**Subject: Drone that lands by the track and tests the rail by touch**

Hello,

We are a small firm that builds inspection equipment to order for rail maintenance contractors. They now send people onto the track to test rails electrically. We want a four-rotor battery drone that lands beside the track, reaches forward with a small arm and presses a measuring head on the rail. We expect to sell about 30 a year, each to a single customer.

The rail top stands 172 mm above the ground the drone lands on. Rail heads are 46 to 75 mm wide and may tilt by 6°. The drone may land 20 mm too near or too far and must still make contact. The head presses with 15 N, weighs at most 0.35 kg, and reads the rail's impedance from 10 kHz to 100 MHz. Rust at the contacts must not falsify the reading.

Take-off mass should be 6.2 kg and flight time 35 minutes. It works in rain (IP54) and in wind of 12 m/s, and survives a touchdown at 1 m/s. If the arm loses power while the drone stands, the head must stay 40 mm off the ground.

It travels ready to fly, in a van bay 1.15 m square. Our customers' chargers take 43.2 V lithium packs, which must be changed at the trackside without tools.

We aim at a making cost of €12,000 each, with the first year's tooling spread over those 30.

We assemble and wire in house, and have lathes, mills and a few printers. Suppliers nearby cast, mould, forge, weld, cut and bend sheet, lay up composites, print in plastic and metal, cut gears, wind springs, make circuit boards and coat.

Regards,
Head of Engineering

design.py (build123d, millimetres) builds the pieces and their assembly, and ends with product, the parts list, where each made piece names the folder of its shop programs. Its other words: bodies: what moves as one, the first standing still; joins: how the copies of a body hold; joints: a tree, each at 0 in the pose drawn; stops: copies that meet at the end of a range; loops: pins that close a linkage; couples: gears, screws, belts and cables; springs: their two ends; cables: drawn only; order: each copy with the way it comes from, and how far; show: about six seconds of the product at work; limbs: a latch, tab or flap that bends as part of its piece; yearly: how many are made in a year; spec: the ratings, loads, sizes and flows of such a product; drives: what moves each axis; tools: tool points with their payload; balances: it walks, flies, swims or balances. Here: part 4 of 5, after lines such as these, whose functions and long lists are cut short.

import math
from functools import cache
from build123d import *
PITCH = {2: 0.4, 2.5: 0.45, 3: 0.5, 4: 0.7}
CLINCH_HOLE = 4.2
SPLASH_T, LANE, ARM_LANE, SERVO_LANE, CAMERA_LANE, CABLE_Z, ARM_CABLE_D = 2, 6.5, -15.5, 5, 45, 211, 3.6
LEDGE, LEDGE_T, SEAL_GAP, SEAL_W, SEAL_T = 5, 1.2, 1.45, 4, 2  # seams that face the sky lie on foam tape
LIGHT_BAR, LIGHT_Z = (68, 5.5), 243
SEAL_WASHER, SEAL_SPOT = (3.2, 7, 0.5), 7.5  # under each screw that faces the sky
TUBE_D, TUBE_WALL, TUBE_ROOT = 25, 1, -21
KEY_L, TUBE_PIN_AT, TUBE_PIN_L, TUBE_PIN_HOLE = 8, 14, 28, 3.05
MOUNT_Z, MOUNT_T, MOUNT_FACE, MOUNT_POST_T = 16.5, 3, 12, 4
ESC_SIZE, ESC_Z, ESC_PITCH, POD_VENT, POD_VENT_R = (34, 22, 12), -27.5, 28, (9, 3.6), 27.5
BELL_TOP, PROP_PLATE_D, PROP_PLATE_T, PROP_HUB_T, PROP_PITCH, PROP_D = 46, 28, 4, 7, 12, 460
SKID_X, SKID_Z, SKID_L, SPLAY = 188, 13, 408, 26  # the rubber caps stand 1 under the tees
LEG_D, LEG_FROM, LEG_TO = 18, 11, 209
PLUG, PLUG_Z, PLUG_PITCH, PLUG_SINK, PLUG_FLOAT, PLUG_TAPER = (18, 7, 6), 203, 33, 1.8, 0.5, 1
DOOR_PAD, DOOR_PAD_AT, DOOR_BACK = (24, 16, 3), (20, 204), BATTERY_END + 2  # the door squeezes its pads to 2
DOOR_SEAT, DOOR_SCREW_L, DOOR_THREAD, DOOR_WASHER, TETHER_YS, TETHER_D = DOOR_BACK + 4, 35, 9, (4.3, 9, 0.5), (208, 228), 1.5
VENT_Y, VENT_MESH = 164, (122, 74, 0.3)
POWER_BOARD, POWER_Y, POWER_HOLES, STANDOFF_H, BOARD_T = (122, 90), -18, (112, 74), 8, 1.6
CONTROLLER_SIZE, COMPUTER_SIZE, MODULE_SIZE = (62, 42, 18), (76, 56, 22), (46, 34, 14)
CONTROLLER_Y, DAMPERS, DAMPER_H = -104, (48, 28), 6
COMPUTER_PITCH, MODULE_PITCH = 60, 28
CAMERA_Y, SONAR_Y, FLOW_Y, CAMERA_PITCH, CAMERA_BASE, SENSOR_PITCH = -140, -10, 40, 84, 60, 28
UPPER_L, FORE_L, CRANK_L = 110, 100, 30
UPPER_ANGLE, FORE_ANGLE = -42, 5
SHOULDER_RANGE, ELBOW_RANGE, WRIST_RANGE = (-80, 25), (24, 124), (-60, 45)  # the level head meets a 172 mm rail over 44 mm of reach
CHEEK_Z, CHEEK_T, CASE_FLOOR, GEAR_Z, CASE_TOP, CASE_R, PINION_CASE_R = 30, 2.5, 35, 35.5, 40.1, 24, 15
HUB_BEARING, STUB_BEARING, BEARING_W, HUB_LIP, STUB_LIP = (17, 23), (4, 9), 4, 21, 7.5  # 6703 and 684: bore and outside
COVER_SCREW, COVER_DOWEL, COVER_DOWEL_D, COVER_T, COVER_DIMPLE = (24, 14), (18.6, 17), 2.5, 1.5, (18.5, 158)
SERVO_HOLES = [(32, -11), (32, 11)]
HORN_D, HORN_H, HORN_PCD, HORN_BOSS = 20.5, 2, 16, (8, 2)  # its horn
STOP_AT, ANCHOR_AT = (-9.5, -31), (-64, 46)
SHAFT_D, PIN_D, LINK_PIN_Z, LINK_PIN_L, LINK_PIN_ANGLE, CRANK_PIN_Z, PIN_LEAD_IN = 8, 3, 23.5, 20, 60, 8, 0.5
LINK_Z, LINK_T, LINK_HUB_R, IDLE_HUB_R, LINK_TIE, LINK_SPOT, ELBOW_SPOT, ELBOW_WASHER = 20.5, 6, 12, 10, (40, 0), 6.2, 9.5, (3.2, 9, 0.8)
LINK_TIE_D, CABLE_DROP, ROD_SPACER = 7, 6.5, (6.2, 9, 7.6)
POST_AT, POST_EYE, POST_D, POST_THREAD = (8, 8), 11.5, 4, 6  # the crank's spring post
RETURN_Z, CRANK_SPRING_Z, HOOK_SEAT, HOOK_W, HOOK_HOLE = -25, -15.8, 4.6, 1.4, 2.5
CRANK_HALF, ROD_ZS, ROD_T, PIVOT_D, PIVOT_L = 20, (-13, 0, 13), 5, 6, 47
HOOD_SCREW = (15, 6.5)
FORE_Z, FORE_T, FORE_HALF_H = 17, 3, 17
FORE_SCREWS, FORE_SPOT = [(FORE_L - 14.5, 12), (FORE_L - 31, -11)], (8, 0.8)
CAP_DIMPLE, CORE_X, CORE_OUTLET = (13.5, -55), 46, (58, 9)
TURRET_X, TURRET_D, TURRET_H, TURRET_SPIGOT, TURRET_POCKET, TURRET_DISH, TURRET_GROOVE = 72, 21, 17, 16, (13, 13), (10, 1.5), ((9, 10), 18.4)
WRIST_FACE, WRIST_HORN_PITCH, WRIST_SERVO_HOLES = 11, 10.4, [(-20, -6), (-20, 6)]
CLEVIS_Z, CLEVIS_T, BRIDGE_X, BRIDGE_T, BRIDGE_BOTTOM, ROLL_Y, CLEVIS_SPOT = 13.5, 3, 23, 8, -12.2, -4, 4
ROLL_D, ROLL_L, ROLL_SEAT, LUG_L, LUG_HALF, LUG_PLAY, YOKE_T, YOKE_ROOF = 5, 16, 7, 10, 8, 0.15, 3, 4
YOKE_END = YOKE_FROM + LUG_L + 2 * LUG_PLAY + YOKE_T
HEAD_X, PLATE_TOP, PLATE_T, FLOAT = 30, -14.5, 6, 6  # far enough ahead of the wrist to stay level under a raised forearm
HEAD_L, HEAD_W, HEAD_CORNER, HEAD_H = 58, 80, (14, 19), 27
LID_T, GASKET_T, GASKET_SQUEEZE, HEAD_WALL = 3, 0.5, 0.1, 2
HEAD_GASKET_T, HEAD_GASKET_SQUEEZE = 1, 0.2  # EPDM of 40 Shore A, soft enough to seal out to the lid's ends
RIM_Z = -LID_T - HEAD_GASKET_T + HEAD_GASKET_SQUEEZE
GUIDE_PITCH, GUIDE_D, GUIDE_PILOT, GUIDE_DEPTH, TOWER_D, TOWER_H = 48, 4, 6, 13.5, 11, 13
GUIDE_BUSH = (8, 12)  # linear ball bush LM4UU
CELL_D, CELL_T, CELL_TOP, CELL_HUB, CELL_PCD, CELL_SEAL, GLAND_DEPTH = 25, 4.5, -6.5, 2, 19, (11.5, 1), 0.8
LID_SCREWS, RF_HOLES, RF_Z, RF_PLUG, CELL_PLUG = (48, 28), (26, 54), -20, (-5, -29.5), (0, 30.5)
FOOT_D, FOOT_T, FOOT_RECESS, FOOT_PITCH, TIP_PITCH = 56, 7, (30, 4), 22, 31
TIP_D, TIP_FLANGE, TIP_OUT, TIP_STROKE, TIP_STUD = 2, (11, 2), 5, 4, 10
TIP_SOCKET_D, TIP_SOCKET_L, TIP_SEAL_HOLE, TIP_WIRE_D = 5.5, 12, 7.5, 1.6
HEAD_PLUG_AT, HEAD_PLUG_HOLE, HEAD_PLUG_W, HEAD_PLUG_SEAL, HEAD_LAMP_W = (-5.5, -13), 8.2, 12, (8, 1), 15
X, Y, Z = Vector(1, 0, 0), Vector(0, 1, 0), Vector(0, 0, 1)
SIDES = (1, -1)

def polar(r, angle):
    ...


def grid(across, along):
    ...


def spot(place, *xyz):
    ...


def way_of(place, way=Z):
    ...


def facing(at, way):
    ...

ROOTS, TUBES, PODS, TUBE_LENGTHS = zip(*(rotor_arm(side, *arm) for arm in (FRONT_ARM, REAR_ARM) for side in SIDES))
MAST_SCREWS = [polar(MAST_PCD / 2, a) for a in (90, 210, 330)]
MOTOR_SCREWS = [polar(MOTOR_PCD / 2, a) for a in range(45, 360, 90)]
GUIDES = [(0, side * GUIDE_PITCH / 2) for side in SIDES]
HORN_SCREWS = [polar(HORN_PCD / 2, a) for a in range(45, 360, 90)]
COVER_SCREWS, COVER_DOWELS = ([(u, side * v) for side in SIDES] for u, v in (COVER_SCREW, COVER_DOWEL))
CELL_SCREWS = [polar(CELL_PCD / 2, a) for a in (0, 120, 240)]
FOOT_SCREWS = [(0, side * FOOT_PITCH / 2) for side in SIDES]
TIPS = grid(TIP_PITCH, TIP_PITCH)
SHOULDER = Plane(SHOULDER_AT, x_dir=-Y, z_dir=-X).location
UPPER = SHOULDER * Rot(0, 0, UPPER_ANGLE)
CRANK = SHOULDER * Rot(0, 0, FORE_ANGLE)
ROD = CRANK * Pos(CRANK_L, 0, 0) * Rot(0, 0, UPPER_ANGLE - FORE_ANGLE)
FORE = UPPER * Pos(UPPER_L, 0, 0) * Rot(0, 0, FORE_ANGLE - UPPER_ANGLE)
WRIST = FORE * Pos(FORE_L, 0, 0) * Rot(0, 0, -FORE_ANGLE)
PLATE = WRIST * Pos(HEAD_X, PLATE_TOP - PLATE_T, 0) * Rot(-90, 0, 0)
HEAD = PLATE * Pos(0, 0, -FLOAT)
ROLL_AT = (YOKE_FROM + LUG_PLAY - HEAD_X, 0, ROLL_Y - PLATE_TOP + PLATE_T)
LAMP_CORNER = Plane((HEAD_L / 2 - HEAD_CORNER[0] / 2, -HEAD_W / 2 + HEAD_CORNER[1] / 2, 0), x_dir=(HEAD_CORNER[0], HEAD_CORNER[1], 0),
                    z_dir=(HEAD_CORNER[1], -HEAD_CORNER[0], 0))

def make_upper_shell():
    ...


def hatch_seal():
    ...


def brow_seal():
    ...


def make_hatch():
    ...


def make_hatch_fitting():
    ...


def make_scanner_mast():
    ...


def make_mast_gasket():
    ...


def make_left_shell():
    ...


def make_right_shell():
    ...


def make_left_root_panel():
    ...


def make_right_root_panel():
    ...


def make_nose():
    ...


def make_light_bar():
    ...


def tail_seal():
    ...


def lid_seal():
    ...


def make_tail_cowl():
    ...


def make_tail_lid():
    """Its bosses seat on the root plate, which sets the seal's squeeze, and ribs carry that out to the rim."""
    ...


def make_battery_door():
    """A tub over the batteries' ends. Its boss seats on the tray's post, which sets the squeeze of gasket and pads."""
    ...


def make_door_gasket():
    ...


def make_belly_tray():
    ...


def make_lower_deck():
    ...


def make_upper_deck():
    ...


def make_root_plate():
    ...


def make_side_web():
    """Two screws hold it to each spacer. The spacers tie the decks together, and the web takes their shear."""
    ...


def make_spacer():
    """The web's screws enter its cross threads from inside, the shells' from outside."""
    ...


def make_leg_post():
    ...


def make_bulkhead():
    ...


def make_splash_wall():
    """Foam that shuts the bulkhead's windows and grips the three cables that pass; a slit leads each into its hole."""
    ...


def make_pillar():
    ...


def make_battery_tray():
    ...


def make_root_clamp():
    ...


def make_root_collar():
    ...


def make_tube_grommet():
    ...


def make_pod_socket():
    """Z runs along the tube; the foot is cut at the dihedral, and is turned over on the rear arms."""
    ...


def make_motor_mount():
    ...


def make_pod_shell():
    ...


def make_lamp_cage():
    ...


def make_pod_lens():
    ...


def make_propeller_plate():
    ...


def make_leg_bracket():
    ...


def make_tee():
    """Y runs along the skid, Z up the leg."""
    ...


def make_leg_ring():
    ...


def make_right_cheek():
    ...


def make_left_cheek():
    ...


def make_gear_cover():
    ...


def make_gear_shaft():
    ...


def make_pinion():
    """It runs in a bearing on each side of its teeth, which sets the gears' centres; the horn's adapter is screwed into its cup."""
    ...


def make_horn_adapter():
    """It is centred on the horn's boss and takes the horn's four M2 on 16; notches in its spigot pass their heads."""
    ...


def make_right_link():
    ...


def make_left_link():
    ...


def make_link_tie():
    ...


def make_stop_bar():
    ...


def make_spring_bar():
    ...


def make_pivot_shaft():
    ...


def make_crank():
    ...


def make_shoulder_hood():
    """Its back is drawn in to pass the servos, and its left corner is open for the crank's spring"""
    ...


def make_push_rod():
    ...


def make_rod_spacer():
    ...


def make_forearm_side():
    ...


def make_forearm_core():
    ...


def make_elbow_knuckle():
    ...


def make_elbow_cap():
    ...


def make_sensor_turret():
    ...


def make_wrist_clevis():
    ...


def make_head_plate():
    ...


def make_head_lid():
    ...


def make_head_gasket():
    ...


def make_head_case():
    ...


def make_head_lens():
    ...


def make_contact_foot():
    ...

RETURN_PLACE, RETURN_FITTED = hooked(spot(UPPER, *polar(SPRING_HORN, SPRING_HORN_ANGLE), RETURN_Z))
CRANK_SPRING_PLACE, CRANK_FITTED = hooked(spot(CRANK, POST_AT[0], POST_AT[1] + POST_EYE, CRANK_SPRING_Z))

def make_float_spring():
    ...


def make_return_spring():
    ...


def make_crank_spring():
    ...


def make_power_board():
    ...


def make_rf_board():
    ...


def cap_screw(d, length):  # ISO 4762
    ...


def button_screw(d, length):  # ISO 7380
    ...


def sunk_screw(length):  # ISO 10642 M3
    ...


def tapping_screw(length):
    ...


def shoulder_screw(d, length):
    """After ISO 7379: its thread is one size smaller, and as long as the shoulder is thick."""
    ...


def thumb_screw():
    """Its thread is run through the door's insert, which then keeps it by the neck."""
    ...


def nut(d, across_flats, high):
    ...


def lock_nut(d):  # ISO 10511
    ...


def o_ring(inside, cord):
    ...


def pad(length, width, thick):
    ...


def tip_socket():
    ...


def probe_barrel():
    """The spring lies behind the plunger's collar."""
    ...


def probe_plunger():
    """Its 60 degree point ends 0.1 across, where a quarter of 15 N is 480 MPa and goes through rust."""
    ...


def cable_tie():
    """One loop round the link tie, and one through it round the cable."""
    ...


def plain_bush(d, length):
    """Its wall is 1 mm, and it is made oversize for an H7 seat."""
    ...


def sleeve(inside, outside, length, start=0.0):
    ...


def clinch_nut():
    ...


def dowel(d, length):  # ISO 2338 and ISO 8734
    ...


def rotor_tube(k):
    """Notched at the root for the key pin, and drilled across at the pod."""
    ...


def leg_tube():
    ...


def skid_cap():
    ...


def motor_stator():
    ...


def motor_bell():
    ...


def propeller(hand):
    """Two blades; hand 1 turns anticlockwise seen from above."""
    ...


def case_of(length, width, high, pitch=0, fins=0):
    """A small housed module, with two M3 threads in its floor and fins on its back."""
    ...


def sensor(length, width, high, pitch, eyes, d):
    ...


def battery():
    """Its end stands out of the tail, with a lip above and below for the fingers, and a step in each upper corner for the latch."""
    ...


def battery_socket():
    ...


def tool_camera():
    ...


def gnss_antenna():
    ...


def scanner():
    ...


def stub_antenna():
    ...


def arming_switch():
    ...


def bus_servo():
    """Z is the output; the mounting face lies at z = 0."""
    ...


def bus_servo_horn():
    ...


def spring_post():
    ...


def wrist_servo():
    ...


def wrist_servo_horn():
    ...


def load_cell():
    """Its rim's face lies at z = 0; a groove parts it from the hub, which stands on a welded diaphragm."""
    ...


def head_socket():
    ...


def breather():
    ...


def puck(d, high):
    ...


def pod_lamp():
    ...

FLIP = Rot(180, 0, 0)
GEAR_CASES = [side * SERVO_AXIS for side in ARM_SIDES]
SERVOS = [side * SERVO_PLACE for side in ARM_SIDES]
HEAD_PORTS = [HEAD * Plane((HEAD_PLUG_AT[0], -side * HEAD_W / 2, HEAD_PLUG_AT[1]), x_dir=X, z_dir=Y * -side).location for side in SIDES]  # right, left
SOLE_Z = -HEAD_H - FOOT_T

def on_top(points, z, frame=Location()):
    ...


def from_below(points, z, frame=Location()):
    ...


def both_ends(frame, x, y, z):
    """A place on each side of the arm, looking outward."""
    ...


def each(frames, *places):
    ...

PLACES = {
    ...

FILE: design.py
    "Gear cover": each(GEAR_CASES, Pos(0, 0, CASE_TOP)),
    "Cover dowel": each(GEAR_CASES, *from_below(COVER_DOWELS, CASE_TOP + COVER_T)),
    "Cover screw": each(GEAR_CASES, *on_top(COVER_SCREWS, CASE_TOP + COVER_T)),
    "Grease screw": each(GEAR_CASES, Pos(0, 0, CASE_TOP + 3.6)),
    "Stop bar": [SHOULDER * Pos(*STOP_AT, -CHEEK_Z)],
    "Spring bar": [SHOULDER * Pos(*ANCHOR_AT, -CHEEK_Z)],
    "Bar screw": [*both_ends(SHOULDER, *STOP_AT, CHEEK_Z + CHEEK_T), *both_ends(SHOULDER, *ANCHOR_AT, CHEEK_Z + CHEEK_T)],
    "Return spring": [RETURN_PLACE],
    "Crank spring": [CRANK_SPRING_PLACE],
    "Spring post": [CRANK * Plane((*POST_AT, CRANK_SPRING_Z), x_dir=Z, z_dir=Y).location],
    # Linkage
    "Right link": [UPPER],
    "Left link": [UPPER],
    "Link bush": [UPPER * Pos(0, 0, -LINK_Z - LINK_T)],
    "Link pin": [UPPER * facing((*polar(-LINK_PIN_L / 2, LINK_PIN_ANGLE), LINK_PIN_Z), polar(1, LINK_PIN_ANGLE))],
    "Link tie": [UPPER * Pos(*LINK_TIE, -LINK_Z)],
    "Cable tie": [UPPER * Pos(*LINK_TIE, LANE)],
    "Link screw": [*both_ends(UPPER, *LINK_TIE, LINK_Z + LINK_T - 1.5), *both_ends(UPPER, UPPER_L, 0, PIVOT_L / 2 + ELBOW_WASHER[2])],
    "Elbow washer": both_ends(UPPER, UPPER_L, 0, PIVOT_L / 2),
    "Pivot shaft": [UPPER * Pos(UPPER_L, 0, -PIVOT_L / 2), FORE * Pos(CRANK_L, 0, -PIVOT_L / 2)],
    "Elbow shim": both_ends(FORE, 0, 0, FORE_Z + FORE_T),  # picked to take up the elbow's end play
    "Elbow bearing outer": both_ends(FORE, 0, 0, FORE_Z + FORE_T - 5),
    "Elbow bearing inner": both_ends(FORE, 0, 0, FORE_Z + FORE_T - 5),
    "Crank": [CRANK],
    "Crank bush": [CRANK * Pos(0, 0, CRANK_HALF - 15)],
    "Crank pin": [CRANK * facing((0, -8, -CRANK_PIN_Z), Y)],
    "Rod pin": [CRANK * Pos(CRANK_L, 0, -CRANK_HALF)],
    "Shoulder hood": [CRANK],
    "Hood screw": [CRANK * facing((HOOD_SCREW[0], 11, side * HOOD_SCREW[1]), Y) for side in SIDES],
    "Push rod": [ROD * Pos(0, 0, z) for z in ROD_ZS],
    "Rod bush": [ROD * Pos(x, 0, z - ROD_T / 2) for z in ROD_ZS for x in (0, UPPER_L)],
    "Rod spacer": [FORE * Pos(CRANK_L, 0, (side * ROD_ZS[-1] - ROD_SPACER[2]) / 2) for side in SIDES],
    # Forearm and wrist
    "Forearm side": [FORE * Pos(0, 0, FORE_Z), FORE * Pos(0, 0, -FORE_Z - FORE_T)],
    "Forearm core": [FORE],
    "Core insert": [place for at in FORE_SCREWS for place in both_ends(FORE, *at, FORE_Z + FORE_SPOT[1])],
    "Forearm screw": [place for at in FORE_SCREWS for place in both_ends(FORE, *at, FORE_Z + FORE_T - FORE_SPOT[1])],
    "Elbow knuckle": [FORE],
    "Elbow cap": both_ends(FORE * Pos(CRANK_L, 0, 0) * Rot(0, 0, CAP_DIMPLE[1]), 0, 0, FORE_Z + FORE_T),
    "Cap screw": both_ends(FORE, CRANK_L, 0, FORE_Z + FORE_T + 6.5),
    "Sensor turret": [FORE * facing((TURRET_X, FORE_HALF_H, 0), Y)],
    "Inclinometer": [FORE * facing((TURRET_X, FORE_HALF_H + 3, 0), Y)],
    "Wrist servo": [FORE * Pos(FORE_L, 0, WRIST_FACE)],
    "Wrist servo screw": on_top(WRIST_SERVO_HOLES, FORE_Z - 3, FORE * Pos(FORE_L, 0, 0)),
    "Wrist horn": [WRIST * Pos(0, 0, WRIST_FACE)],
    "Wrist bush": both_ends(FORE, FORE_L, 0, FORE_Z),
    "Wrist clevis": [WRIST],
    "Clevis screw": on_top([(0, side * WRIST_HORN_PITCH / 2) for side in SIDES], CLEVIS_Z + CLEVIS_T - 1.8, WRIST),
    "Roll screw": [WRIST * facing((YOKE_END, ROLL_Y, 0), X)],
    # Head
    "Head plate": [PLATE],
    "Roll bush": [PLATE * facing(ROLL_AT, X)],
    "Guide screw": on_top(GUIDES, TOWER_H, PLATE),
    "Guide bush": on_top(GUIDES, 0, PLATE),
    "Float spring": [HEAD * Pos(0, 0, CELL_TOP + CELL_HUB)],
    "Head lid": [HEAD],

    "Head gasket": [HEAD * Pos(0, 0, RIM_Z - HEAD_GASKET_SQUEEZE / 2)],
    "Head case": [HEAD],
    "Head lid screw": on_top(grid(*LID_SCREWS), -1.5, HEAD),
    "Head lens": [HEAD * LAMP_CORNER.location * Pos(0, RIM_Z - 3.5, -HEAD_WALL)],
    "Head socket": HEAD_PORTS[:1],
    "Breather": HEAD_PORTS[1:],
    "Socket seal": each(HEAD_PORTS, Pos(0, 0, GLAND_DEPTH / 2)),
    "Socket nut": each(HEAD_PORTS, Pos(0, 0, -HEAD_WALL) * FLIP),
    "RF board": [HEAD * Pos(0, 0, RF_Z)],
    "RF board screw": on_top(grid(*RF_HOLES), RF_Z + BOARD_T, HEAD),
    "Load cell": [HEAD * Pos(0, 0, CELL_TOP)],
    "Cell screw": from_below(CELL_SCREWS, CELL_TOP - CELL_T, HEAD),
    "Cell seal": [HEAD * Pos(0, 0, CELL_TOP + GLAND_DEPTH / 2)],
    "Contact foot": [HEAD * Pos(0, 0, SOLE_Z)],
    "Foot screw": from_below(FOOT_SCREWS, SOLE_Z + FOOT_RECESS[1], HEAD),
    **dict.fromkeys(["Tip socket", "Tip barrel", "Contact tip"], on_top(TIPS, SOLE_Z, HEAD)),
    "Wire seal": on_top(TIPS, -HEAD_H, HEAD),
}


def placed(name, piece):
    return [place * piece for place in PLACES[name]]


if __name__ == "__main__":
    assembly = Compound(children=[
        *placed("Lower deck", make_lower_deck()),  # Lower deck
        *placed("Upper deck", make_upper_deck()),  # Upper deck
        *placed("Side web", make_side_web()),  # Side web
        *placed("Root plate", make_root_plate()),  # Root plate
        *placed("Leg post", make_leg_post()),  # Leg post
        *placed("Spacer", make_spacer()),  # Spacer
        *placed("Bulkhead", make_bulkhead()),  # Bulkhead
        *placed("Splash wall", make_splash_wall()),  # Splash wall
        *placed("Pillar", make_pillar()),  # Pillar
        *placed("Root clamp", make_root_clamp()),  # Root clamp
        *placed("Upper shell", make_upper_shell()),  # Upper shell
        *placed("Hatch", make_hatch()),  # Hatch
        *placed("Nose", make_nose()),  # Nose
        *placed("Left shell", make_left_shell()),  # Left shell
        *placed("Right shell", make_right_shell()),  # Right shell
        *placed("Belly tray", make_belly_tray()),  # Belly tray
        *placed("Tail cowl", make_tail_cowl()),  # Tail cowl
        *placed("Tail lid", make_tail_lid()),  # Tail lid
        *placed("Battery door", make_battery_door()),  # Battery door
        *placed("Door gasket", make_door_gasket()),  # Door gasket
        *placed("Battery tray", make_battery_tray()),  # Battery tray
        *placed("Hatch fitting", make_hatch_fitting()),  # Hatch fitting
        *placed("Scanner mast", make_scanner_mast()),  # Scanner mast
        *placed("Light bar", make_light_bar()),  # Light bar
        *placed("Power board", make_power_board()),  # Power board
        *placed("Root collar", make_root_collar()),  # Root collar
        *placed("Tube grommet", make_tube_grommet()),  # Tube grommet
        *placed("Pod socket", make_pod_socket()),  # Pod socket
        *placed("Motor mount", make_motor_mount()),  # Motor mount
        *placed("Pod shell", make_pod_shell()),  # Pod shell
        *placed("Lamp cage", make_lamp_cage()),  # Lamp cage
        *placed("Pod lens", make_pod_lens()),  # Pod lens
        *placed("Propeller plate", make_propeller_plate()),  # Propeller plate
        *placed("Leg bracket", make_leg_bracket()),  # Leg bracket
        *placed("Tee", make_tee()),  # Tee
        *placed("Leg ring", make_leg_ring()),  # Leg ring
        *placed("Right cheek", make_right_cheek()),  # Right cheek
        *placed("Left cheek", make_left_cheek()),  # Left cheek
        *placed("Gear cover", make_gear_cover()),  # Gear cover
        *placed("Gear shaft", make_gear_shaft()),  # Gear shaft
        *placed("Pinion", make_pinion()),  # Pinion
        *placed("Stop bar", make_stop_bar()),  # Stop bar
        *placed("Spring bar", make_spring_bar()),  # Spring bar
        *placed("Return spring", make_return_spring()),  # Return spring
        *placed("Right link", make_right_link()),  # Right link
        *placed("Left link", make_left_link()),  # Left link
        *placed("Link tie", make_link_tie()),  # Link tie
        *placed("Pivot shaft", make_pivot_shaft()),  # Pivot shaft
        *placed("Crank", make_crank()),  # Crank
        *placed("Shoulder hood", make_shoulder_hood()),  # Shoulder hood
        *placed("Push rod", make_push_rod()),  # Push rod
        *placed("Rod spacer", make_rod_spacer()),  # Rod spacer
        *placed("Forearm side", make_forearm_side()),  # Forearm side
        *placed("Forearm core", make_forearm_core()),  # Forearm core
        *placed("Elbow knuckle", make_elbow_knuckle()),  # Elbow knuckle
        *placed("Elbow cap", make_elbow_cap()),  # Elbow cap
        *placed("Sensor turret", make_sensor_turret()),  # Sensor turret
        *placed("Wrist clevis", make_wrist_clevis()),  # Wrist clevis
        *placed("Head plate", make_head_plate()),  # Head plate
        *placed("Float spring", make_float_spring()),  # Float spring
        *placed("Head lid", make_head_lid()),  # Head lid
        *placed("Head gasket", make_head_gasket()),  # Head gasket
        *placed("Head case", make_head_case()),  # Head case
        *placed("Head lens", make_head_lens()),  # Head lens
        *placed("RF board", make_rf_board()),  # RF board
        *placed("Contact foot", make_contact_foot()),  # Contact foot
        *placed("Horn adapter", make_horn_adapter()),  # Horn adapter
        *placed("Crank spring", make_crank_spring()),  # Crank spring
        *placed("Left root panel", make_left_root_panel()),  # Left root panel
        *placed("Right root panel", make_right_root_panel()),  # Right root panel
        *placed("Mast gasket", make_mast_gasket()),  # Mast gasket
        *placed("Lower deck screw", button_screw(3, 6)),  # Lower deck screw
        *placed("Upper deck screw", button_screw(3, 6)),  # Upper deck screw
        *placed("Web screw", button_screw(3, 6)),  # Web screw
        *placed("Pillar screw", button_screw(3, 8)),  # Pillar screw
        *placed("Clamp screw", cap_screw(3, 40)),  # Clamp screw
        *placed("Clamp nut", clinch_nut()),  # Clamp nut
        *placed("Lid nut", clinch_nut()),  # Lid nut
        *placed("Belly nut", clinch_nut()),  # Belly nut
        *placed("Key pin", dowel(PIN_D, KEY_L)),  # Key pin
        *placed("Hatch seal", hatch_seal()),  # Hatch seal
        *placed("Brow seal", brow_seal()),  # Brow seal
        *placed("Tail seal", tail_seal()),  # Tail seal
        *placed("Lid seal", lid_seal()),  # Lid seal
        *placed("Sealing washer", sleeve(*SEAL_WASHER)),  # Sealing washer
        *placed("Fitting screw", button_screw(3, 25)),  # Fitting screw
        *placed("Hatch screw", button_screw(3, 12)),  # Hatch screw
        *placed("Mast screw", cap_screw(2.5, 30)),  # Mast screw
        *placed("Side screw", button_screw(3, 8)),  # Side screw
        *placed("Roof screw", button_screw(3, 8)),  # Roof screw
        *placed("Brow screw", button_screw(3, 8)),  # Brow screw
        *placed("Tail screw", button_screw(3, 8)),  # Tail screw
        *placed("Nose screw", button_screw(3, 10)),  # Nose screw
        *placed("Belly screw", cap_screw(3, 10)),  # Belly screw
        *placed("Tail lid screw", button_screw(3, 12)),  # Tail lid screw
        *placed("Laser scanner", scanner()),  # Laser scanner
        *placed("Light strip", case_of(LIGHT_BAR[0] + 4, 8, 2)),  # Light strip
        *placed("Battery", battery()),  # Battery
        *placed("Battery socket", battery_socket()),  # Battery socket
        *placed("Plug screw", button_screw(2.5, 5)),  # Plug screw
        *placed("Door pad", pad(*DOOR_PAD)),  # Door pad
        *placed("Vent mesh", pad(*VENT_MESH)),  # Vent mesh
        *placed("Tray insert", sleeve(3, 4, 4, -4)),  # Tray insert
        *placed("Tray screw", button_screw(3, 6)),  # Tray screw
        *placed("Door nut", nut(4, 7, 3.2)),  # Door nut
        *placed("Door insert", sleeve(4, 5, 6, -6)),  # Door insert
        *placed("Door screw", thumb_screw()),  # Door screw
        *placed("Door washer", sleeve(*DOOR_WASHER)),  # Door washer
        *placed("Standoff", sleeve(3, CLINCH_HOLE, STANDOFF_H)),  # Standoff
        *placed("Power board screw", button_screw(3, 6)),  # Power board screw
        *placed("Flight controller", case_of(*CONTROLLER_SIZE)),  # Flight controller
        *placed("Damper", puck(10, DAMPER_H)),  # Damper
        *placed("Computer", case_of(*COMPUTER_SIZE, COMPUTER_PITCH, 12)),  # Computer
        *placed("Modem", case_of(*MODULE_SIZE, MODULE_PITCH, 7)),  # Modem
        *placed("Radio", case_of(*MODULE_SIZE, MODULE_PITCH)),  # Radio
        *placed("Module screw", button_screw(3, 6)),  # Module screw
        *placed("Satellite antenna", gnss_antenna()),  # Satellite antenna
        *placed("Stereo camera", sensor(94, 22, 18, CAMERA_PITCH, (-CAMERA_BASE / 2, CAMERA_BASE / 2), 12.6)),  # Stereo camera
        *placed("Tool camera", tool_camera()),  # Tool camera
        *placed("Sonar", sensor(36, 22, 14, SENSOR_PITCH, (0,), 16.6)),  # Sonar
        *placed("Flow sensor", sensor(36, 18, 10, SENSOR_PITCH, (0,), 10.6)),  # Flow sensor
        *placed("Sensor screw", button_screw(3, 6)),  # Sensor screw
        *placed("Stub antenna", stub_antenna()),  # Stub antenna
        *placed("Antenna nut", nut(6, 10, 3.2)),  # Antenna nut
        *placed("Arming switch", arming_switch()),  # Arming switch
        *placed("Switch nut", nut(8, 13, 4)),  # Switch nut
        *placed("Front tube", rotor_tube(0)),  # Front tube
        *placed("Rear tube", rotor_tube(2)),  # Rear tube
        *placed("Tube pin", dowel(PIN_D, TUBE_PIN_L)),  # Tube pin
        *placed("Pinch screw", cap_screw(2.5, 10)),  # Pinch screw
        *placed("Socket screw", cap_screw(4, 12)),  # Socket screw
        *placed("Rim screw", button_screw(2.5, 5)),  # Rim screw
        *placed("Motor screw", sunk_screw(8)),  # Motor screw
        *placed("Motor stator", motor_stator()),  # Motor stator
        *placed("Motor bell", motor_bell()),  # Motor bell
        *placed("Speed controller", case_of(*ESC_SIZE, ESC_PITCH, 6)),  # Speed controller
        *placed("Controller screw", button_screw(3, 12)),  # Controller screw
        *placed("Pod lamp", pod_lamp()),  # Pod lamp
        *placed("Cage screw", tapping_screw(9.5)),  # Cage screw
        *placed("Clockwise propeller", propeller(-1)),  # Clockwise propeller
        *placed("Anticlockwise propeller", propeller(1)),  # Anticlockwise propeller
        *placed("Hub screw", button_screw(3, 20)),  # Hub screw
        *placed("Bracket screw", cap_screw(4, 16)),  # Bracket screw
        *placed("Leg", leg_tube()),  # Leg
        *placed("Leg bolt", button_screw(3, 25)),  # Leg bolt
        *placed("Tee screw", cap_screw(3, 16)),  # Tee screw
        *placed("Tee nut", lock_nut(3)),  # Tee nut
        *placed("Skid", sleeve(LEG_D - 2 * TUBE_WALL, LEG_D, SKID_L)),  # Skid
        *placed("Skid cap", skid_cap()),  # Skid cap
        *placed("Base screw", cap_screw(4, 12)),  # Base screw
        *placed("Base dowel", dowel(PIN_D, 10)),  # Base dowel
        *placed("Shoulder bearing outer", sleeve(10.6, 16, 5)),  # Shoulder bearing outer
        *placed("Shoulder bearing inner", sleeve(8, 10.56, 5)),  # Shoulder bearing inner
        *placed("Servo", bus_servo()),  # Servo
        *placed("Servo horn", bus_servo_horn()),  # Servo horn
        *placed("Servo screw", button_screw(2.5, 10)),  # Servo screw
        *placed("Horn screw", cap_screw(2, 5)),  # Horn screw
        *placed("Spring post", spring_post()),  # Spring post
        *placed("Pinion screw", cap_screw(2, 8)),  # Pinion screw
        *placed("Hub bearing outer", sleeve(18.94, HUB_BEARING[1], BEARING_W)),  # Hub bearing outer
        *placed("Hub bearing inner", sleeve(HUB_BEARING[0], 18.9, BEARING_W)),  # Hub bearing inner
        *placed("Stub bearing outer", sleeve(5.64, STUB_BEARING[1], BEARING_W)),  # Stub bearing outer
        *placed("Stub bearing inner", sleeve(STUB_BEARING[0], 5.6, BEARING_W)),  # Stub bearing inner
        *placed("Cover dowel", dowel(COVER_DOWEL_D, 6)),  # Cover dowel
        *placed("Cover screw", cap_screw(2, 5)),  # Cover screw
        *placed("Grease screw", button_screw(3, 4)),  # Grease screw
        *placed("Bar screw", button_screw(3, 8)),  # Bar screw
        *placed("Link bush", plain_bush(SHAFT_D, LINK_T)),  # Link bush
        *placed("Link pin", dowel(PIN_D, LINK_PIN_L)),  # Link pin
        *placed("Link screw", button_screw(3, 10)),  # Link screw
        *placed("Elbow washer", sleeve(*ELBOW_WASHER)),  # Elbow washer
        *placed("Cable tie", cable_tie()),  # Cable tie
        *placed("Elbow shim", sleeve(6.1, 8, 0.5)),  # Elbow shim
        *placed("Elbow bearing outer", sleeve(8.2, 13, 5)),  # Elbow bearing outer
        *placed("Elbow bearing inner", sleeve(6, 8.16, 5)),  # Elbow bearing inner
        *placed("Crank bush", plain_bush(SHAFT_D, 15)),  # Crank bush
        *placed("Crank pin", dowel(PIN_D, 16)),  # Crank pin
        *placed("Rod pin", dowel(PIVOT_D, 2 * CRANK_HALF)),  # Rod pin
        *placed("Hood screw", button_screw(2.5, 8)),  # Hood screw
        *placed("Rod bush", plain_bush(PIVOT_D, ROD_T)),  # Rod bush
        *placed("Core insert", sleeve(2.5, 3.5, 4, -4)),  # Core insert
        *placed("Forearm screw", cap_screw(2.5, 5)),  # Forearm screw
        *placed("Cap screw", button_screw(3, 10)),  # Cap screw
        *placed("Inclinometer", puck(12.9, 10)),  # Inclinometer
        *placed("Wrist servo", wrist_servo()),  # Wrist servo
        *placed("Wrist horn", wrist_servo_horn()),  # Wrist horn
        *placed("Wrist servo screw", cap_screw(2, 6)),  # Wrist servo screw
        *placed("Wrist bush", plain_bush(GUIDE_D, FORE_T)),  # Wrist bush
        *placed("Clevis screw", cap_screw(2, 4)),  # Clevis screw
        *placed("Roll screw", shoulder_screw(ROLL_D, ROLL_L)),  # Roll screw
        *placed("Roll bush", plain_bush(ROLL_D, LUG_L)),  # Roll bush
        *placed("Guide screw", shoulder_screw(GUIDE_D, TOWER_H + FLOAT + GUIDE_PILOT)),  # Guide screw
        *placed("Guide bush", sleeve(GUIDE_D, *GUIDE_BUSH)),  # Guide bush
        *placed("Cell seal", o_ring(*CELL_SEAL)),  # Cell seal
        *placed("Wire seal", sleeve(TIP_SOCKET_D, TIP_SEAL_HOLE + 0.3, HEAD_WALL)),  # Wire seal
        *placed("Tip socket", tip_socket()),  # Tip socket
        *placed("Tip barrel", probe_barrel()),  # Tip barrel
        *placed("Contact tip", probe_plunger()),  # Contact tip
        *placed("Head lid screw", button_screw(2.5, 8)),  # Head lid screw
        *placed("Head socket", head_socket()),  # Head socket
        *placed("Breather", breather()),  # Breather
        *placed("Socket seal", o_ring(*HEAD_PLUG_SEAL)),  # Socket seal
        *placed("Socket nut", nut(8, 13, 4)),  # Socket nut
        *placed("RF board screw", cap_screw(2, 4)),  # RF board screw
        *placed("Load cell", load_cell()),  # Load cell
        *placed("Cell screw", button_screw(2.5, 8)),  # Cell screw
        *placed("Foot screw", button_screw(2.5, 6)),  # Foot screw
    ])


# ---------------------------------------------------------------- pieces

AL, FRAME_AL, NYLON, GEAR_STEEL = "aluminium 6061-T6", "aluminium 7075-T6", "PA12", "alloy steel 42CrMo4"
BLACK, GREY = "#383b3f anodised aluminium", "#777b7f anodised aluminium"
LIGHT, SILVER, SLATE, DARK = "#dcdddf paint", "#9aa0a6 paint", "#3a4651 paint", "#36393d paint"
GREEN, CARBON = "#4fe8c4 plastic", "#2b2d30 plastic"
MOTOR = "brushless outrunner motor 5410, 240 rpm/V, 50 V 800 W, two sealed bearings"
SERVO = "bus servo 12 V 2.3 A, 4.1 N m, steel gears 353:1, 12-bit encoder, sealed case 46.5 x 28.5 x 34"
WRIST_SERVO = "bus servo 12 V 0.8 A, 0.9 N m, steel gears 288:1, 12-bit encoder, sealed IP67"
THIN_BEARING = "sealed thin-section ball bearing 6703, 17 x 23 x 4"
PROBE = "screw-in spring probe M4, hardened 60 degree point, stroke 4, 1.5 to 6 N, 5 A, with wiper"


def made(folder, material, finish):
    return {"folder": folder, "material": material, "finish": finish}


def standard(name):
    """Screws are class 10.9, plated black with zinc-nickel. Each one that goes into metal has a lock nut or medium thread locker."""
    return {"bought": name, "finish": "blackened steel"}


def unit(name, grams, finish="black plastic", **more):
    return {"bought": name, "grams": grams, "finish": finish, **more}


def tape(grams):
    return unit(f"self-adhesive EPDM foam tape {SEAL_W} x {SEAL_T}", grams, "black rubber", material="foam")


def bush(size, grams):
    return unit(f"polymer plain bush {size}", grams, "#c9b45a plastic", material="acetal (POM)")


def lined_bush(size, grams):
    return unit(f"PTFE-lined bronze bush {size}", grams, "bronze", material="phosphor bronze")


def carbon(d, length, extra=""):
    grams = round(math.pi * (d - TUBE_WALL) * TUBE_WALL * length * 0.00155)
    return unit(f"woven carbon fibre tube {d} x {TUBE_WALL}, glass outer ply ground to h9, {length:.0f} long{extra}", grams, CARBON, material="carbon fibre")


def holes(d, points, z, depth):
    return [{"male": False, "d": d, "pitch": PITCH[d], "from": [x, y, z], "to": [x, y, z + depth]} for x, y in points]


def pair(pitch):
    return holes(3, [(side * pitch / 2, 0) for side in SIDES], 0, 6)


def stud(d, start, end, pitch=None):
    return [{"male": True, "d": d, "pitch": pitch or PITCH[d], "from": [0, 0, start], "to": [0, 0, end]}]


PIECES = {
    "Lower deck": made("lower_deck", FRAME_AL, BLACK),
    "Upper deck": made("upper_deck", FRAME_AL, BLACK),
    "Side web": made("side_web", FRAME_AL, BLACK),
    "Root plate": made("root_plate", FRAME_AL, BLACK),
    "Leg post": made("leg_post", AL, BLACK),
    "Spacer": made("spacer", AL, BLACK),
    "Bulkhead": made("bulkhead", AL, BLACK),
    "Splash wall": made("splash_wall", "foam", "black rubber"),
    "Pillar": made("pillar", AL, BLACK),
    "Root clamp": made("root_clamp", AL, BLACK),
    "Upper shell": made("upper_shell", NYLON, LIGHT),
    "Hatch": made("hatch", NYLON, LIGHT),
    "Nose": made("nose", NYLON, SLATE),
    "Left shell": made("left_shell", NYLON, SLATE),
    "Right shell": made("right_shell", NYLON, SLATE),
    "Belly tray": made("belly_tray", NYLON, DARK),
    "Tail cowl": made("tail_cowl", NYLON, SLATE),
    "Tail lid": made("tail_lid", NYLON, SLATE),
    "Battery door": made("battery_door", NYLON, DARK),
    "Door gasket": made("door_gasket", "foam", "black rubber"),
    "Battery tray": made("battery_tray", NYLON, "grey plastic"),
    "Hatch fitting": made("hatch_fitting", NYLON, DARK),
    "Scanner mast": made("scanner_mast", NYLON, SLATE),
    "Light bar": made("light_bar", "acrylic", GREEN),
    "Power board": made("power_board", "FR4", "green plastic"),
    "Root collar": made("root_collar", AL, BLACK),
    "Tube grommet": made("tube_grommet", "rubber EPDM", "black rubber"),
    "Pod socket": made("pod_socket", AL, BLACK),
    "Motor mount": made("motor_mount", AL, BLACK),
    "Pod shell": made("pod_shell", NYLON, SLATE),
    "Lamp cage": made("lamp_cage", NYLON, DARK),
    "Pod lens": made("pod_lens", "acrylic", GREEN),
    "Propeller plate": made("propeller_plate", AL, BLACK),
    "Leg bracket": made("leg_bracket", AL, BLACK),
    "Tee": made("tee", NYLON, DARK),
    "Leg ring": made("leg_ring", AL, "#2fb59a anodised aluminium"),
    "Right cheek": made("right_cheek", AL, BLACK),
    "Left cheek": made("left_cheek", AL, BLACK),
    "Gear cover": made("gear_cover", AL, BLACK),
    "Gear shaft": made("gear_shaft", GEAR_STEEL, "blackened steel"),
    "Pinion": made("pinion", GEAR_STEEL, "blackened steel"),
    "Stop bar": made("stop_bar", AL, BLACK),
    "Spring bar": made("spring_bar", AL, BLACK),
    "Return spring": made("return_spring", "spring steel", "blackened steel"),
    "Right link": made("right_link", AL, BLACK),
    "Left link": made("left_link", AL, BLACK),
    "Link tie": made("link_tie", AL, BLACK),
    "Pivot shaft": made("pivot_shaft", "stainless steel 303", "stainless steel"),
    "Crank": made("crank", AL, BLACK),
    "Shoulder hood": made("shoulder_hood", NYLON, SILVER),
    "Push rod": made("push_rod", AL, BLACK),
    "Rod spacer": made("rod_spacer", "acetal (POM)", "black plastic"),
    "Forearm side": made("forearm_side", AL, GREY),
    "Forearm core": made("forearm_core", NYLON, SILVER),
    "Elbow knuckle": made("elbow_knuckle", AL, BLACK),
    "Elbow cap": made("elbow_cap", AL, BLACK),
    "Sensor turret": made("sensor_turret", AL, BLACK),
    "Wrist clevis": made("wrist_clevis", AL, BLACK),
    "Head plate": made("head_plate", AL, BLACK),
    "Float spring": made("float_spring", "stainless steel 304", "stainless steel"),
    "Head lid": made("head_lid", AL, "#b9bcbf anodised aluminium"),
    "Head gasket": made("head_gasket", "rubber EPDM", "black rubber"),
    "Head case": made("head_case", AL, GREY),
    "Head lens": made("head_lens", "acrylic", GREEN),
    "RF board": made("rf_board", "FR4", "green plastic"),
    "Contact foot": made("contact_foot", "acetal (POM)", "black plastic"),
    "Horn adapter": made("horn_adapter", AL, BLACK),
    "Crank spring": made("crank_spring", "spring steel", "blackened steel"),
    "Left root panel": made("left_root_panel", NYLON, SLATE),
    "Right root panel": made("right_root_panel", NYLON, SLATE),
    "Mast gasket": made("mast_gasket", "rubber EPDM", "black rubber"),
    "Lower deck screw": standard("ISO7380 M3x6"),
    "Upper deck screw": standard("ISO7380 M3x6"),
    "Web screw": standard("ISO7380 M3x6"),
    "Pillar screw": standard("ISO7380 M3x8"),
    "Clamp screw": standard("ISO4762 M3x40"),
    "Clamp nut": {"bought": "CLINCH M3"},
    "Lid nut": {"bought": "CLINCH M3"},
    "Belly nut": {"bought": "CLINCH M3"},
    "Key pin": {"bought": "ISO2338 3x8"},
    "Hatch seal": tape(1),
    "Brow seal": tape(0.5),
    "Tail seal": tape(0.4),
    "Lid seal": tape(0.7),
    "Sealing washer": {"bought": "NYLON M3", "finish": "black plastic"},
    "Fitting screw": standard("ISO7380 M3x25"),
    "Hatch screw": standard("ISO7380 M3x12"),
    "Mast screw": standard("ISO4762 M2.5x30"),
    "Side screw": standard("ISO7380 M3x8"),
    "Roof screw": standard("ISO7380 M3x8"),
    "Brow screw": standard("ISO7380 M3x8"),
    "Tail screw": standard("ISO7380 M3x8"),
    "Nose screw": standard("ISO7380 M3x10"),
    "Belly screw": standard("ISO4762 M3x10"),
    "Tail lid screw": standard("ISO7380 M3x12"),
    "Laser scanner": unit("laser scanner 360 degrees, 5 V 1.5 W", 28, threads=holes(2.5, MAST_SCREWS, 0, 4.5)),
    "Light strip": unit("LED strip green 12 V 1.5 W", 3),
    "Battery": unit("lithium battery, twelve 21700 cells of 6 Ah in a sealed hard case, 43.2 V 259 Wh, 30 A and 45 A for 10 s, with fuse, protection, thermistor, "
                    "and a tapered plug with two poles and four data pins", 1150, "#33373c plastic"),
    "Battery socket": unit("blind-mate anti-spark panel socket 60 V 60 A, two poles and four data pins, floating 0.5", 10, "#e0a818 plastic", threads=[
        {"male": False, "d": 2.5, "pitch": PITCH[2.5], "from": [side * PLUG_PITCH / 2, -4.3, 0], "to": [side * PLUG_PITCH / 2, -7.3, 0]} for side in SIDES]),
    "Plug screw": standard("ISO7380 M2.5x5"),
    "Door pad": unit("self-adhesive EPDM foam pad 24 x 16 x 3", 0.2, "black rubber", material="foam"),
    "Vent mesh": unit("self-adhesive water-repellent filter mesh", 1.5),
    "Tray insert": {"bought": "INSERT M3x4"},
    "Tray screw": standard("ISO7380 M3x6"),
    "Door nut": standard("ISO4032 M4"),
    "Door insert": {"bought": "INSERT M4x6"},
    "Door screw": unit("captive knurled thumb screw M4x35, necked", 11, "blackened steel", material="steel", threads=stud(4, DOOR_THREAD - DOOR_SCREW_L, -DOOR_SCREW_L)),
    "Door washer": standard("DIN137 M4"),
    "Standoff": {"bought": "STANDOFF M3x8"},
    "Power board screw": standard("ISO7380 M3x6"),
    "Flight controller": unit("redundant flight controller with three IMUs and CAN hub, cased IP54, 5 V 3 W", 60, "#5a6470 plastic"),
    "Damper": unit("self-adhesive gel damper 10 x 6", 0.6, "black rubber", material="rubber"),
    "Computer": unit("companion computer with heat sink, cased IP54, 5 V 10 W", 75, threads=pair(COMPUTER_PITCH)),
    "Modem": unit("5G and Wi-Fi modem, cased IP54, 5 V 4 W", 25, threads=pair(MODULE_PITCH)),
    "Radio": unit("command radio 2.4 GHz, cased IP54, 5 V 2 W", 22, threads=pair(MODULE_PITCH)),
    "Module screw": standard("ISO7380 M3x6"),
    "Satellite antenna": unit("self-adhesive RTK GNSS patch antenna with receiver, 5 V", 16),
    "Stereo camera": unit("stereo camera, 5 V 2 W", 36, threads=pair(CAMERA_PITCH)),
    "Tool camera": unit("bullet camera 12 x 22, 120 degrees, IP67, 5 V 1 W", 6),
    "Sonar": unit("ultrasonic range sensor, 5 V", 7, threads=pair(SENSOR_PITCH)),
    "Flow sensor": unit("optical flow sensor, 5 V", 5, threads=pair(SENSOR_PITCH)),
    "Sensor screw": standard("ISO7380 M3x6"),
    "Stub antenna": unit("wideband stub antenna 0.7 to 3.8 GHz, M6 stud", 7, threads=stud(6, 0, -9, 1)),
    "Antenna nut": {"bought": "ISO4035 M6"},
    "Arming switch": unit("arming key switch, two poles, 24 V 1 A, IP67, with potted lead", 10, threads=stud(8, 0, -8, 1)),
    "Switch nut": {"bought": "ISO4035 M8x1"},
    "Front tube": carbon(TUBE_D, TUBE_LENGTHS[0], ", notched and cross-drilled"),
    "Rear tube": carbon(TUBE_D, TUBE_LENGTHS[2], ", notched and cross-drilled"),
    "Tube pin": {"bought": "ISO2338 3x28"},
    "Pinch screw": standard("ISO4762 M2.5x10"),
    "Socket screw": standard("ISO4762 M4x12"),
    "Rim screw": standard("ISO7380 M2.5x5"),
    "Motor screw": standard("ISO10642 M3x8"),
    "Motor stator": unit(MOTOR, 88, "copper", threads=holes(3, MOTOR_SCREWS, MOUNT_Z + MOUNT_T, 6.5)),
    "Motor bell": unit(MOTOR, 62, BLACK, threads=holes(3, [(side * PROP_PITCH / 2, 0) for side in SIDES], BELL_TOP, -6)),
    "Speed controller": unit("potted brushless speed controller with heat sink, 12S 50 V 40 A, speed-governed, no braking, isolated CAN, 12 V lamp output", 20, threads=pair(ESC_PITCH)),
    "Controller screw": standard("ISO7380 M3x12"),
    "Pod lamp": unit("LED navigation lamp green 12 V 0.5 W", 2, GREEN),
    "Cage screw": standard("TAPPING 2.2x9.5"),
    "Clockwise propeller": unit("carbon propeller 460 x 160, clockwise", 36, CARBON, material="carbon fibre"),
    "Anticlockwise propeller": unit("carbon propeller 460 x 160, anticlockwise", 36, CARBON, material="carbon fibre"),
    "Hub screw": standard("ISO7380 M3x20"),
    "Bracket screw": standard("ISO4762 M4x16"),
    "Leg": carbon(LEG_D, LEG_TO - LEG_FROM, ", cross-drilled 3.1"),
    "Leg bolt": standard("ISO7380 M3x25"),
    "Tee screw": standard("ISO4762 M3x16"),
    "Tee nut": standard("ISO10511 M3"),
    "Skid": carbon(LEG_D, SKID_L),
    "Skid cap": unit("rubber end cap for 18 mm tube", 7, "black rubber", material="rubber EPDM"),
    "Base screw": standard("ISO4762 M4x12"),
    "Base dowel": {"bought": "ISO2338 3x10"},
    "Shoulder bearing outer": {"bought": "BEARING 688"},
    "Shoulder bearing inner": {"bought": "BEARING 688"},
    "Servo": unit(SERVO, 74, threads=holes(2.5, SERVO_HOLES, 0, -5)),
    "Servo horn": unit(SERVO, 8, "steel", threads=holes(2, HORN_SCREWS, HORN_H, -3.5)),
    "Servo screw": standard("ISO7380 M2.5x10"),
    "Horn screw": standard("ISO4762 M2x5"),
    "Spring post": unit("spring anchor post M4 with a cross hole", 1.7, "blackened steel", material="steel", threads=stud(POST_D, 0, -POST_THREAD)),
    "Pinion screw": standard("ISO4762 M2x8"),
    "Hub bearing outer": unit(THIN_BEARING, 2.5, "steel", material="steel"),
    "Hub bearing inner": unit(THIN_BEARING, 1.5, "steel", material="steel"),
    "Stub bearing outer": {"bought": "BEARING 684"},
    "Stub bearing inner": {"bought": "BEARING 684"},
    "Cover dowel": {"bought": "ISO2338 2.5x6"},
    "Cover screw": standard("ISO4762 M2x5"),
    "Grease screw": standard("ISO7380 M3x4"),
    "Bar screw": standard("ISO7380 M3x8"),
    "Link bush": bush("8 x 10 x 6", 0.3),
    "Link pin": unit("hardened dowel pin ISO 8734 3 x 20", 1.1, "steel", material="steel"),
    "Link screw": standard("ISO7380 M3x10"),
    "Elbow washer": unit("wide washer ISO 7093 for M3", 0.3, "blackened steel", material="steel"),
    "Cable tie": unit("pair of linked cable ties 2.5 wide, UV-proof", 0.1, material="PA6", flexible=True),
    "Elbow shim": unit("shim ring 6 x 8 x 0.5", 0.1, "steel", material="stainless steel"),
    "Elbow bearing outer": {"bought": "BEARING 686"},
    "Elbow bearing inner": {"bought": "BEARING 686"},
    "Crank bush": bush("8 x 10 x 15", 0.6),
    "Crank pin": unit("hardened dowel pin ISO 8734 3 x 16", 0.9, "steel", material="steel"),
    "Rod pin": {"bought": "ISO2338 6x40", "finish": "stainless steel"},
    "Hood screw": standard("ISO7380 M2.5x8"),
    "Rod bush": bush("6 x 8 x 5", 0.2),
    "Core insert": {"bought": "INSERT M2.5x4"},
    "Forearm screw": standard("ISO4762 M2.5x5"),
    "Cap screw": standard("ISO7380 M3x10"),
    "Inclinometer": unit("potted inclinometer capsule for the servo bus, 9 to 30 V", 3),
    "Wrist servo": unit(WRIST_SERVO, 21, threads=holes(2, WRIST_SERVO_HOLES, 0, -4.5)),
    "Wrist horn": unit(WRIST_SERVO, 2, "steel", threads=holes(2, [(0, side * WRIST_HORN_PITCH / 2) for side in SIDES], CLEVIS_Z - WRIST_FACE, -5)),
    "Wrist servo screw": standard("ISO4762 M2x6"),
    "Wrist bush": lined_bush("4 x 6 x 3", 0.4),
    "Clevis screw": standard("ISO4762 M2x4"),
    "Roll screw": unit("hardened stainless shoulder screw 5 x 16, M4", 4.5, "steel", material="stainless steel", threads=stud(4, -ROLL_L, -ROLL_L - ROLL_D)),
    "Roll bush": lined_bush("5 x 7 x 10", 1.5),
    "Guide screw": unit("hardened and ground stainless shoulder screw 4 x 25, M3", 3.4, "steel", material="stainless steel", threads=stud(3, -25, -29)),
    "Guide bush": unit("sealed stainless linear ball bush LM4UU, 4 x 8 x 12", 2, "steel", material="stainless steel"),
    "Cell seal": {"bought": "ORING 11.5x1"},
    "Wire seal": unit("silicone sleeve seal for a 7.5 hole and a 5.5 pin", 0.05, "#c0281e rubber", material="silicone"),
    "Tip socket": unit("knurled brass receptacle M4 with closed end and solder tail", 0.9, "brass", material="brass C360", threads=holes(4, [(0, 0)], 0, TIP_STUD + 1.2)),
    "Tip barrel": unit(PROBE, 1.8, "stainless steel", material="stainless steel", threads=stud(4, 0, TIP_STUD)),
    "Contact tip": unit(PROBE, 0.3, "stainless steel", material="stainless steel"),
    "Head lid screw": standard("ISO7380 M2.5x8"),
    "Head socket": unit("angled M8 panel socket, 4 poles, 30 V 3 A, IP67", 6, threads=stud(8, 0, -6.2, 1)),
    "Breather": unit("stainless membrane breather M8x1, IP67", 7, "stainless steel", material="stainless steel", threads=stud(8, 0, -6.2, 1)),
    "Socket seal": {"bought": "ORING 8x1"},
    "Socket nut": {"bought": "ISO4035 M8x1"},
    "RF board screw": standard("ISO4762 M2x4"),
    "Load cell": unit("welded diaphragm load cell 50 N, with flange and load button, IP67", 14, "stainless steel", material="stainless steel"),
    "Cell screw": standard("ISO7380 M2.5x8"),
    "Foot screw": standard("ISO7380 M2.5x6"),
}


def copies(name, *numbers):
    return [f"{name}-{k}" for k in numbers or range(1, len(PLACES[name]) + 1)]


def all_of(*names):
    return [copy for name in names for copy in copies(name)]


def share(name, k, among):
    """The copies of a piece that belong to the k-th of several like units."""
    n = len(PLACES[name]) // among
    return copies(name, *range(k * n + 1, k * n + n + 1))


def place_of(copy):
    name, _, k = copy.rpartition("-")
    return PLACES[name][int(k) - 1]


# ---------------------------------------------------------------- motion

ROTORS = ["left front rotor", "right front rotor", "left rear rotor", "right rear rotor"]
PROPELLERS = ["Clockwise propeller-1", "Anticlockwise propeller-1", "Anticlockwise propeller-2", "Clockwise propeller-2"]
SPINS = (-1, 1, 1, -1)
TUBE_COPIES = all_of("Front tube", "Rear tube")
RODS = ["left rod", "middle rod", "right rod"]
TIP_BODIES = ["left front tip", "right front tip", "left rear tip", "right rear tip"]
PITCH_AXIS, FORWARD = -X, -Y

BODIES = {
    "frame": ["Lower deck-1"],
    **{rotor: [f"Motor bell-{k + 1}", PROPELLERS[k], *share("Propeller plate", k, 4), *share("Hub screw", k, 4)] for k, rotor in enumerate(ROTORS)},
    "upper arm": [*all_of("Right link", "Left link", "Link bush", "Link pin", "Link tie", "Cable tie", "Link screw", "Elbow washer", "Elbow shim", "Elbow bearing inner"),
                  "Pivot shaft-1", "Gear shaft-1", "Shoulder bearing inner-1"],
    "crank": [*all_of("Crank", "Crank bush", "Crank pin", "Rod pin", "Shoulder hood", "Hood screw", "Spring post"), "Gear shaft-2", "Shoulder bearing inner-2"],
    **{body: [copy for name in ("Servo horn", "Horn adapter", "Horn screw", "Pinion", "Pinion screw", "Hub bearing inner", "Stub bearing inner") for copy in share(name, k, 2)]
       for k, body in enumerate(("shoulder pinion", "elbow pinion"))},
    **{rod: [f"Push rod-{k + 1}", *share("Rod bush", k, 3)] for k, rod in enumerate(RODS)},
    "forearm": [*all_of("Forearm side", "Forearm core", "Core insert", "Forearm screw", "Elbow knuckle", "Elbow bearing outer", "Elbow cap", "Cap screw",
                        "Rod spacer", "Sensor turret", "Inclinometer", "Wrist servo", "Wrist servo screw", "Wrist bush"), "Pivot shaft-2"],
    "clevis": all_of("Wrist clevis", "Wrist horn", "Clevis screw", "Roll screw"),
    "head plate": all_of("Head plate", "Roll bush", "Guide bush", "Float spring"),
    "head": all_of("Head lid", "Guide screw", "Head gasket", "Head case", "Head lid screw", "Head lens", "Head socket", "Breather", "Socket seal", "Socket nut", "RF board",
                   "RF board screw", "Load cell", "Cell screw", "Cell seal", "Contact foot", "Foot screw", "Tip socket", "Tip barrel", "Wire seal"),
    **{tip: [copy] for tip, copy in zip(TIP_BODIES, copies("Contact tip"))},
}

def hinge(name, on, moves, at, axis, **more):
    return {"name": name, "type": "hinge", "on": on, "moves": moves, "at": at, "axis": axis, **more}


JOINTS = [
    *(hinge(rotor, "frame", rotor, spot(pod, 0, 0, 30), Z) for rotor, pod in zip(ROTORS, PODS)),
    hinge("shoulder", "frame", "upper arm", SHOULDER.position, PITCH_AXIS, range=[end - UPPER_ANGLE for end in SHOULDER_RANGE]),
    hinge("elbow", "upper arm", "forearm", FORE.position, PITCH_AXIS, range=[end + UPPER_ANGLE - FORE_ANGLE for end in ELBOW_RANGE]),
    hinge("wrist", "forearm", "clevis", WRIST.position, PITCH_AXIS, range=[end + FORE_ANGLE for end in WRIST_RANGE]),
    hinge("head roll", "clevis", "head plate", spot(PLATE, *ROLL_AT), FORWARD, range=[-8, 8], holds_by="load"),
    {"name": "head float", "type": "slide", "on": "head plate", "moves": "head", "at": HEAD.position, "axis": Z, "range": [0, FLOAT]},
    # Each tip gives by itself, so all four seat on a rail that is crowned, or canted by up to 7 degrees either way
    *({"name": tip, "type": "slide", "on": "head", "moves": tip, "at": place.position, "axis": Z, "range": [0, TIP_STROKE]} for tip, place in zip(TIP_BODIES, PLACES["Contact tip"])),
    # Crank, rods and pinions never turn all round: the linkage and the gears set their angles
    hinge("crank", "frame", "crank", SHOULDER.position, PITCH_AXIS),
    *(hinge(rod, "crank", rod, spot(ROD, 0, 0, z), PITCH_AXIS) for rod, z in zip(RODS, ROD_ZS)),
    *(hinge(body, "frame", body, servo.position, PITCH_AXIS) for body, servo in zip(("shoulder pinion", "elbow pinion"), SERVOS)),
]

JOINS = [
    *([copy, "Upper deck-1", "press"] for copy in all_of("Clamp nut", "Standoff")),
    *([copy, "Root plate-1", "press"] for copy in copies("Lid nut")),
    *([copy, "Lower deck-1", "press"] for copy in copies("Belly nut")),
    *([copy, "Battery tray-1", "snap"] for copy in copies("Battery")),
    *([copy, "Battery tray-1", "press"] for copy in copies("Tray insert")), ["Door nut-1", "Battery tray-1", "glue"],
    *([copy, "Battery door-1", "glue"] for copy in all_of("Door pad", "Door gasket")), ["Door insert-1", "Battery door-1", "press"],
    ["Hatch seal-1", "Upper shell-1", "glue"], *([copy, "Nose-1", "glue"] for copy in all_of("Brow seal", "Tool camera")),
    *([copy, "Tail cowl-1", "glue"] for copy in all_of("Tail seal", "Lid seal")),
    ["Vent mesh-1", "Tail cowl-1", "glue"], ["Splash wall-1", "Bulkhead-1", "glue"],
    *([copy, other, "glue"] for copy in copies("Damper") for other in ("Upper deck-1", "Flight controller-1")),
    ["Satellite antenna-1", "Upper deck-1", "glue"], ["Satellite antenna-2", "Root plate-1", "glue"],
    ["Light bar-1", "Nose-1", "glue"], ["Light strip-1", "Nose-1", "glue"],
    *(join for k, tube in enumerate(TUBE_COPIES, 1) for join in (
        *([tube, clamp, "clamp"] for clamp in share("Root clamp", k - 1, 4)), [tube, f"Pod socket-{k}", "clamp"], [f"Root collar-{k}", tube, "glue"],
        *([grommet, tube, "press"] for grommet in share("Tube grommet", k - 1, 4)),
        [f"Key pin-{k}", f"Root clamp-{2 * k}", "press"], [f"Tube pin-{k}", f"Pod socket-{k}", "press"],
        [f"Pod lens-{k}", f"Lamp cage-{k}", "glue"], [f"Pod lamp-{k}", f"Pod lens-{k}", "glue"])),
    *(join for k, leg in enumerate(copies("Leg"), 1) for join in (
        [leg, f"Tee-{k}", "clamp"], [f"Skid-{(k + 1) // 2}", f"Tee-{k}", "clamp"], [f"Leg ring-{k}", leg, "glue"],
        [f"Skid cap-{k}", f"Skid-{(k + 1) // 2}", "press"])),
    *(join for k, cheek in enumerate(all_of("Right cheek", "Left cheek"), 1) for join in (
        [f"Shoulder bearing outer-{k}", cheek, "press"], [f"Base dowel-{k}", cheek, "press"], [f"Elbow bearing outer-{k}", "Elbow knuckle-1", "press"],
        [f"Shoulder bearing inner-{k}", f"Gear shaft-{k}", "glue"], [f"Hub bearing outer-{k}", cheek, "press"], [f"Hub bearing inner-{k}", f"Pinion-{k}", "glue"],
        [f"Stub bearing outer-{k}", f"Gear cover-{k}", "press"], *([copy, cheek, "press"] for copy in share("Cover dowel", k - 1, 2)),
        [f"Wrist bush-{k}", f"Forearm side-{k}", "press"], [f"Guide bush-{k}", "Head plate-1", "glue"])),
    ["Elbow knuckle-1", "Forearm side-2", "glue"],  # the right side comes off for the wrist servo
    ["Cable tie-1", "Link tie-1", "tie"], ["Link bush-1", "Left link-1", "press"], ["Link pin-1", "Right link-1", "press"],
    *([copy, "Crank-1", "press"] for copy in all_of("Crank bush", "Crank pin", "Rod pin")),
    *([copy, f"Push rod-{k + 1}", "press"] for k in range(3) for copy in share("Rod bush", k, 3)),
    *([copy, "Forearm core-1", "press"] for copy in copies("Core insert")),
    ["Sensor turret-1", "Forearm core-1", "glue"], ["Inclinometer-1", "Sensor turret-1", "glue"],
    ["Roll bush-1", "Head plate-1", "press"], ["Head lens-1", "Head case-1", "glue"],
    *([copy, "Contact foot-1", "press"] for copy in copies("Tip socket")),
    *([copy, "Head case-1", "press"] for copy in copies("Wire seal")),
]


# ---------------------------------------------------------------- order of assembly


def put(what, way=None, travel=40):
    step = {"put": what if isinstance(what, list) else [what]}
    return {**step, "from": way, "travel": travel} if way else step


def driven(what, travel=25, sense=1):
    """Steps that bring screws, nuts or inserts in along their own axes, like ones together."""
    ways = {}
    for copy in what:
        ways.setdefault(tuple(round(v * sense, 5) + 0 for v in way_of(place_of(copy))), []).append(copy)
    return [put(some, way, travel) for way, some in ways.items()]


def group(name, *steps):
    return {"group": name, "steps": list(steps)}
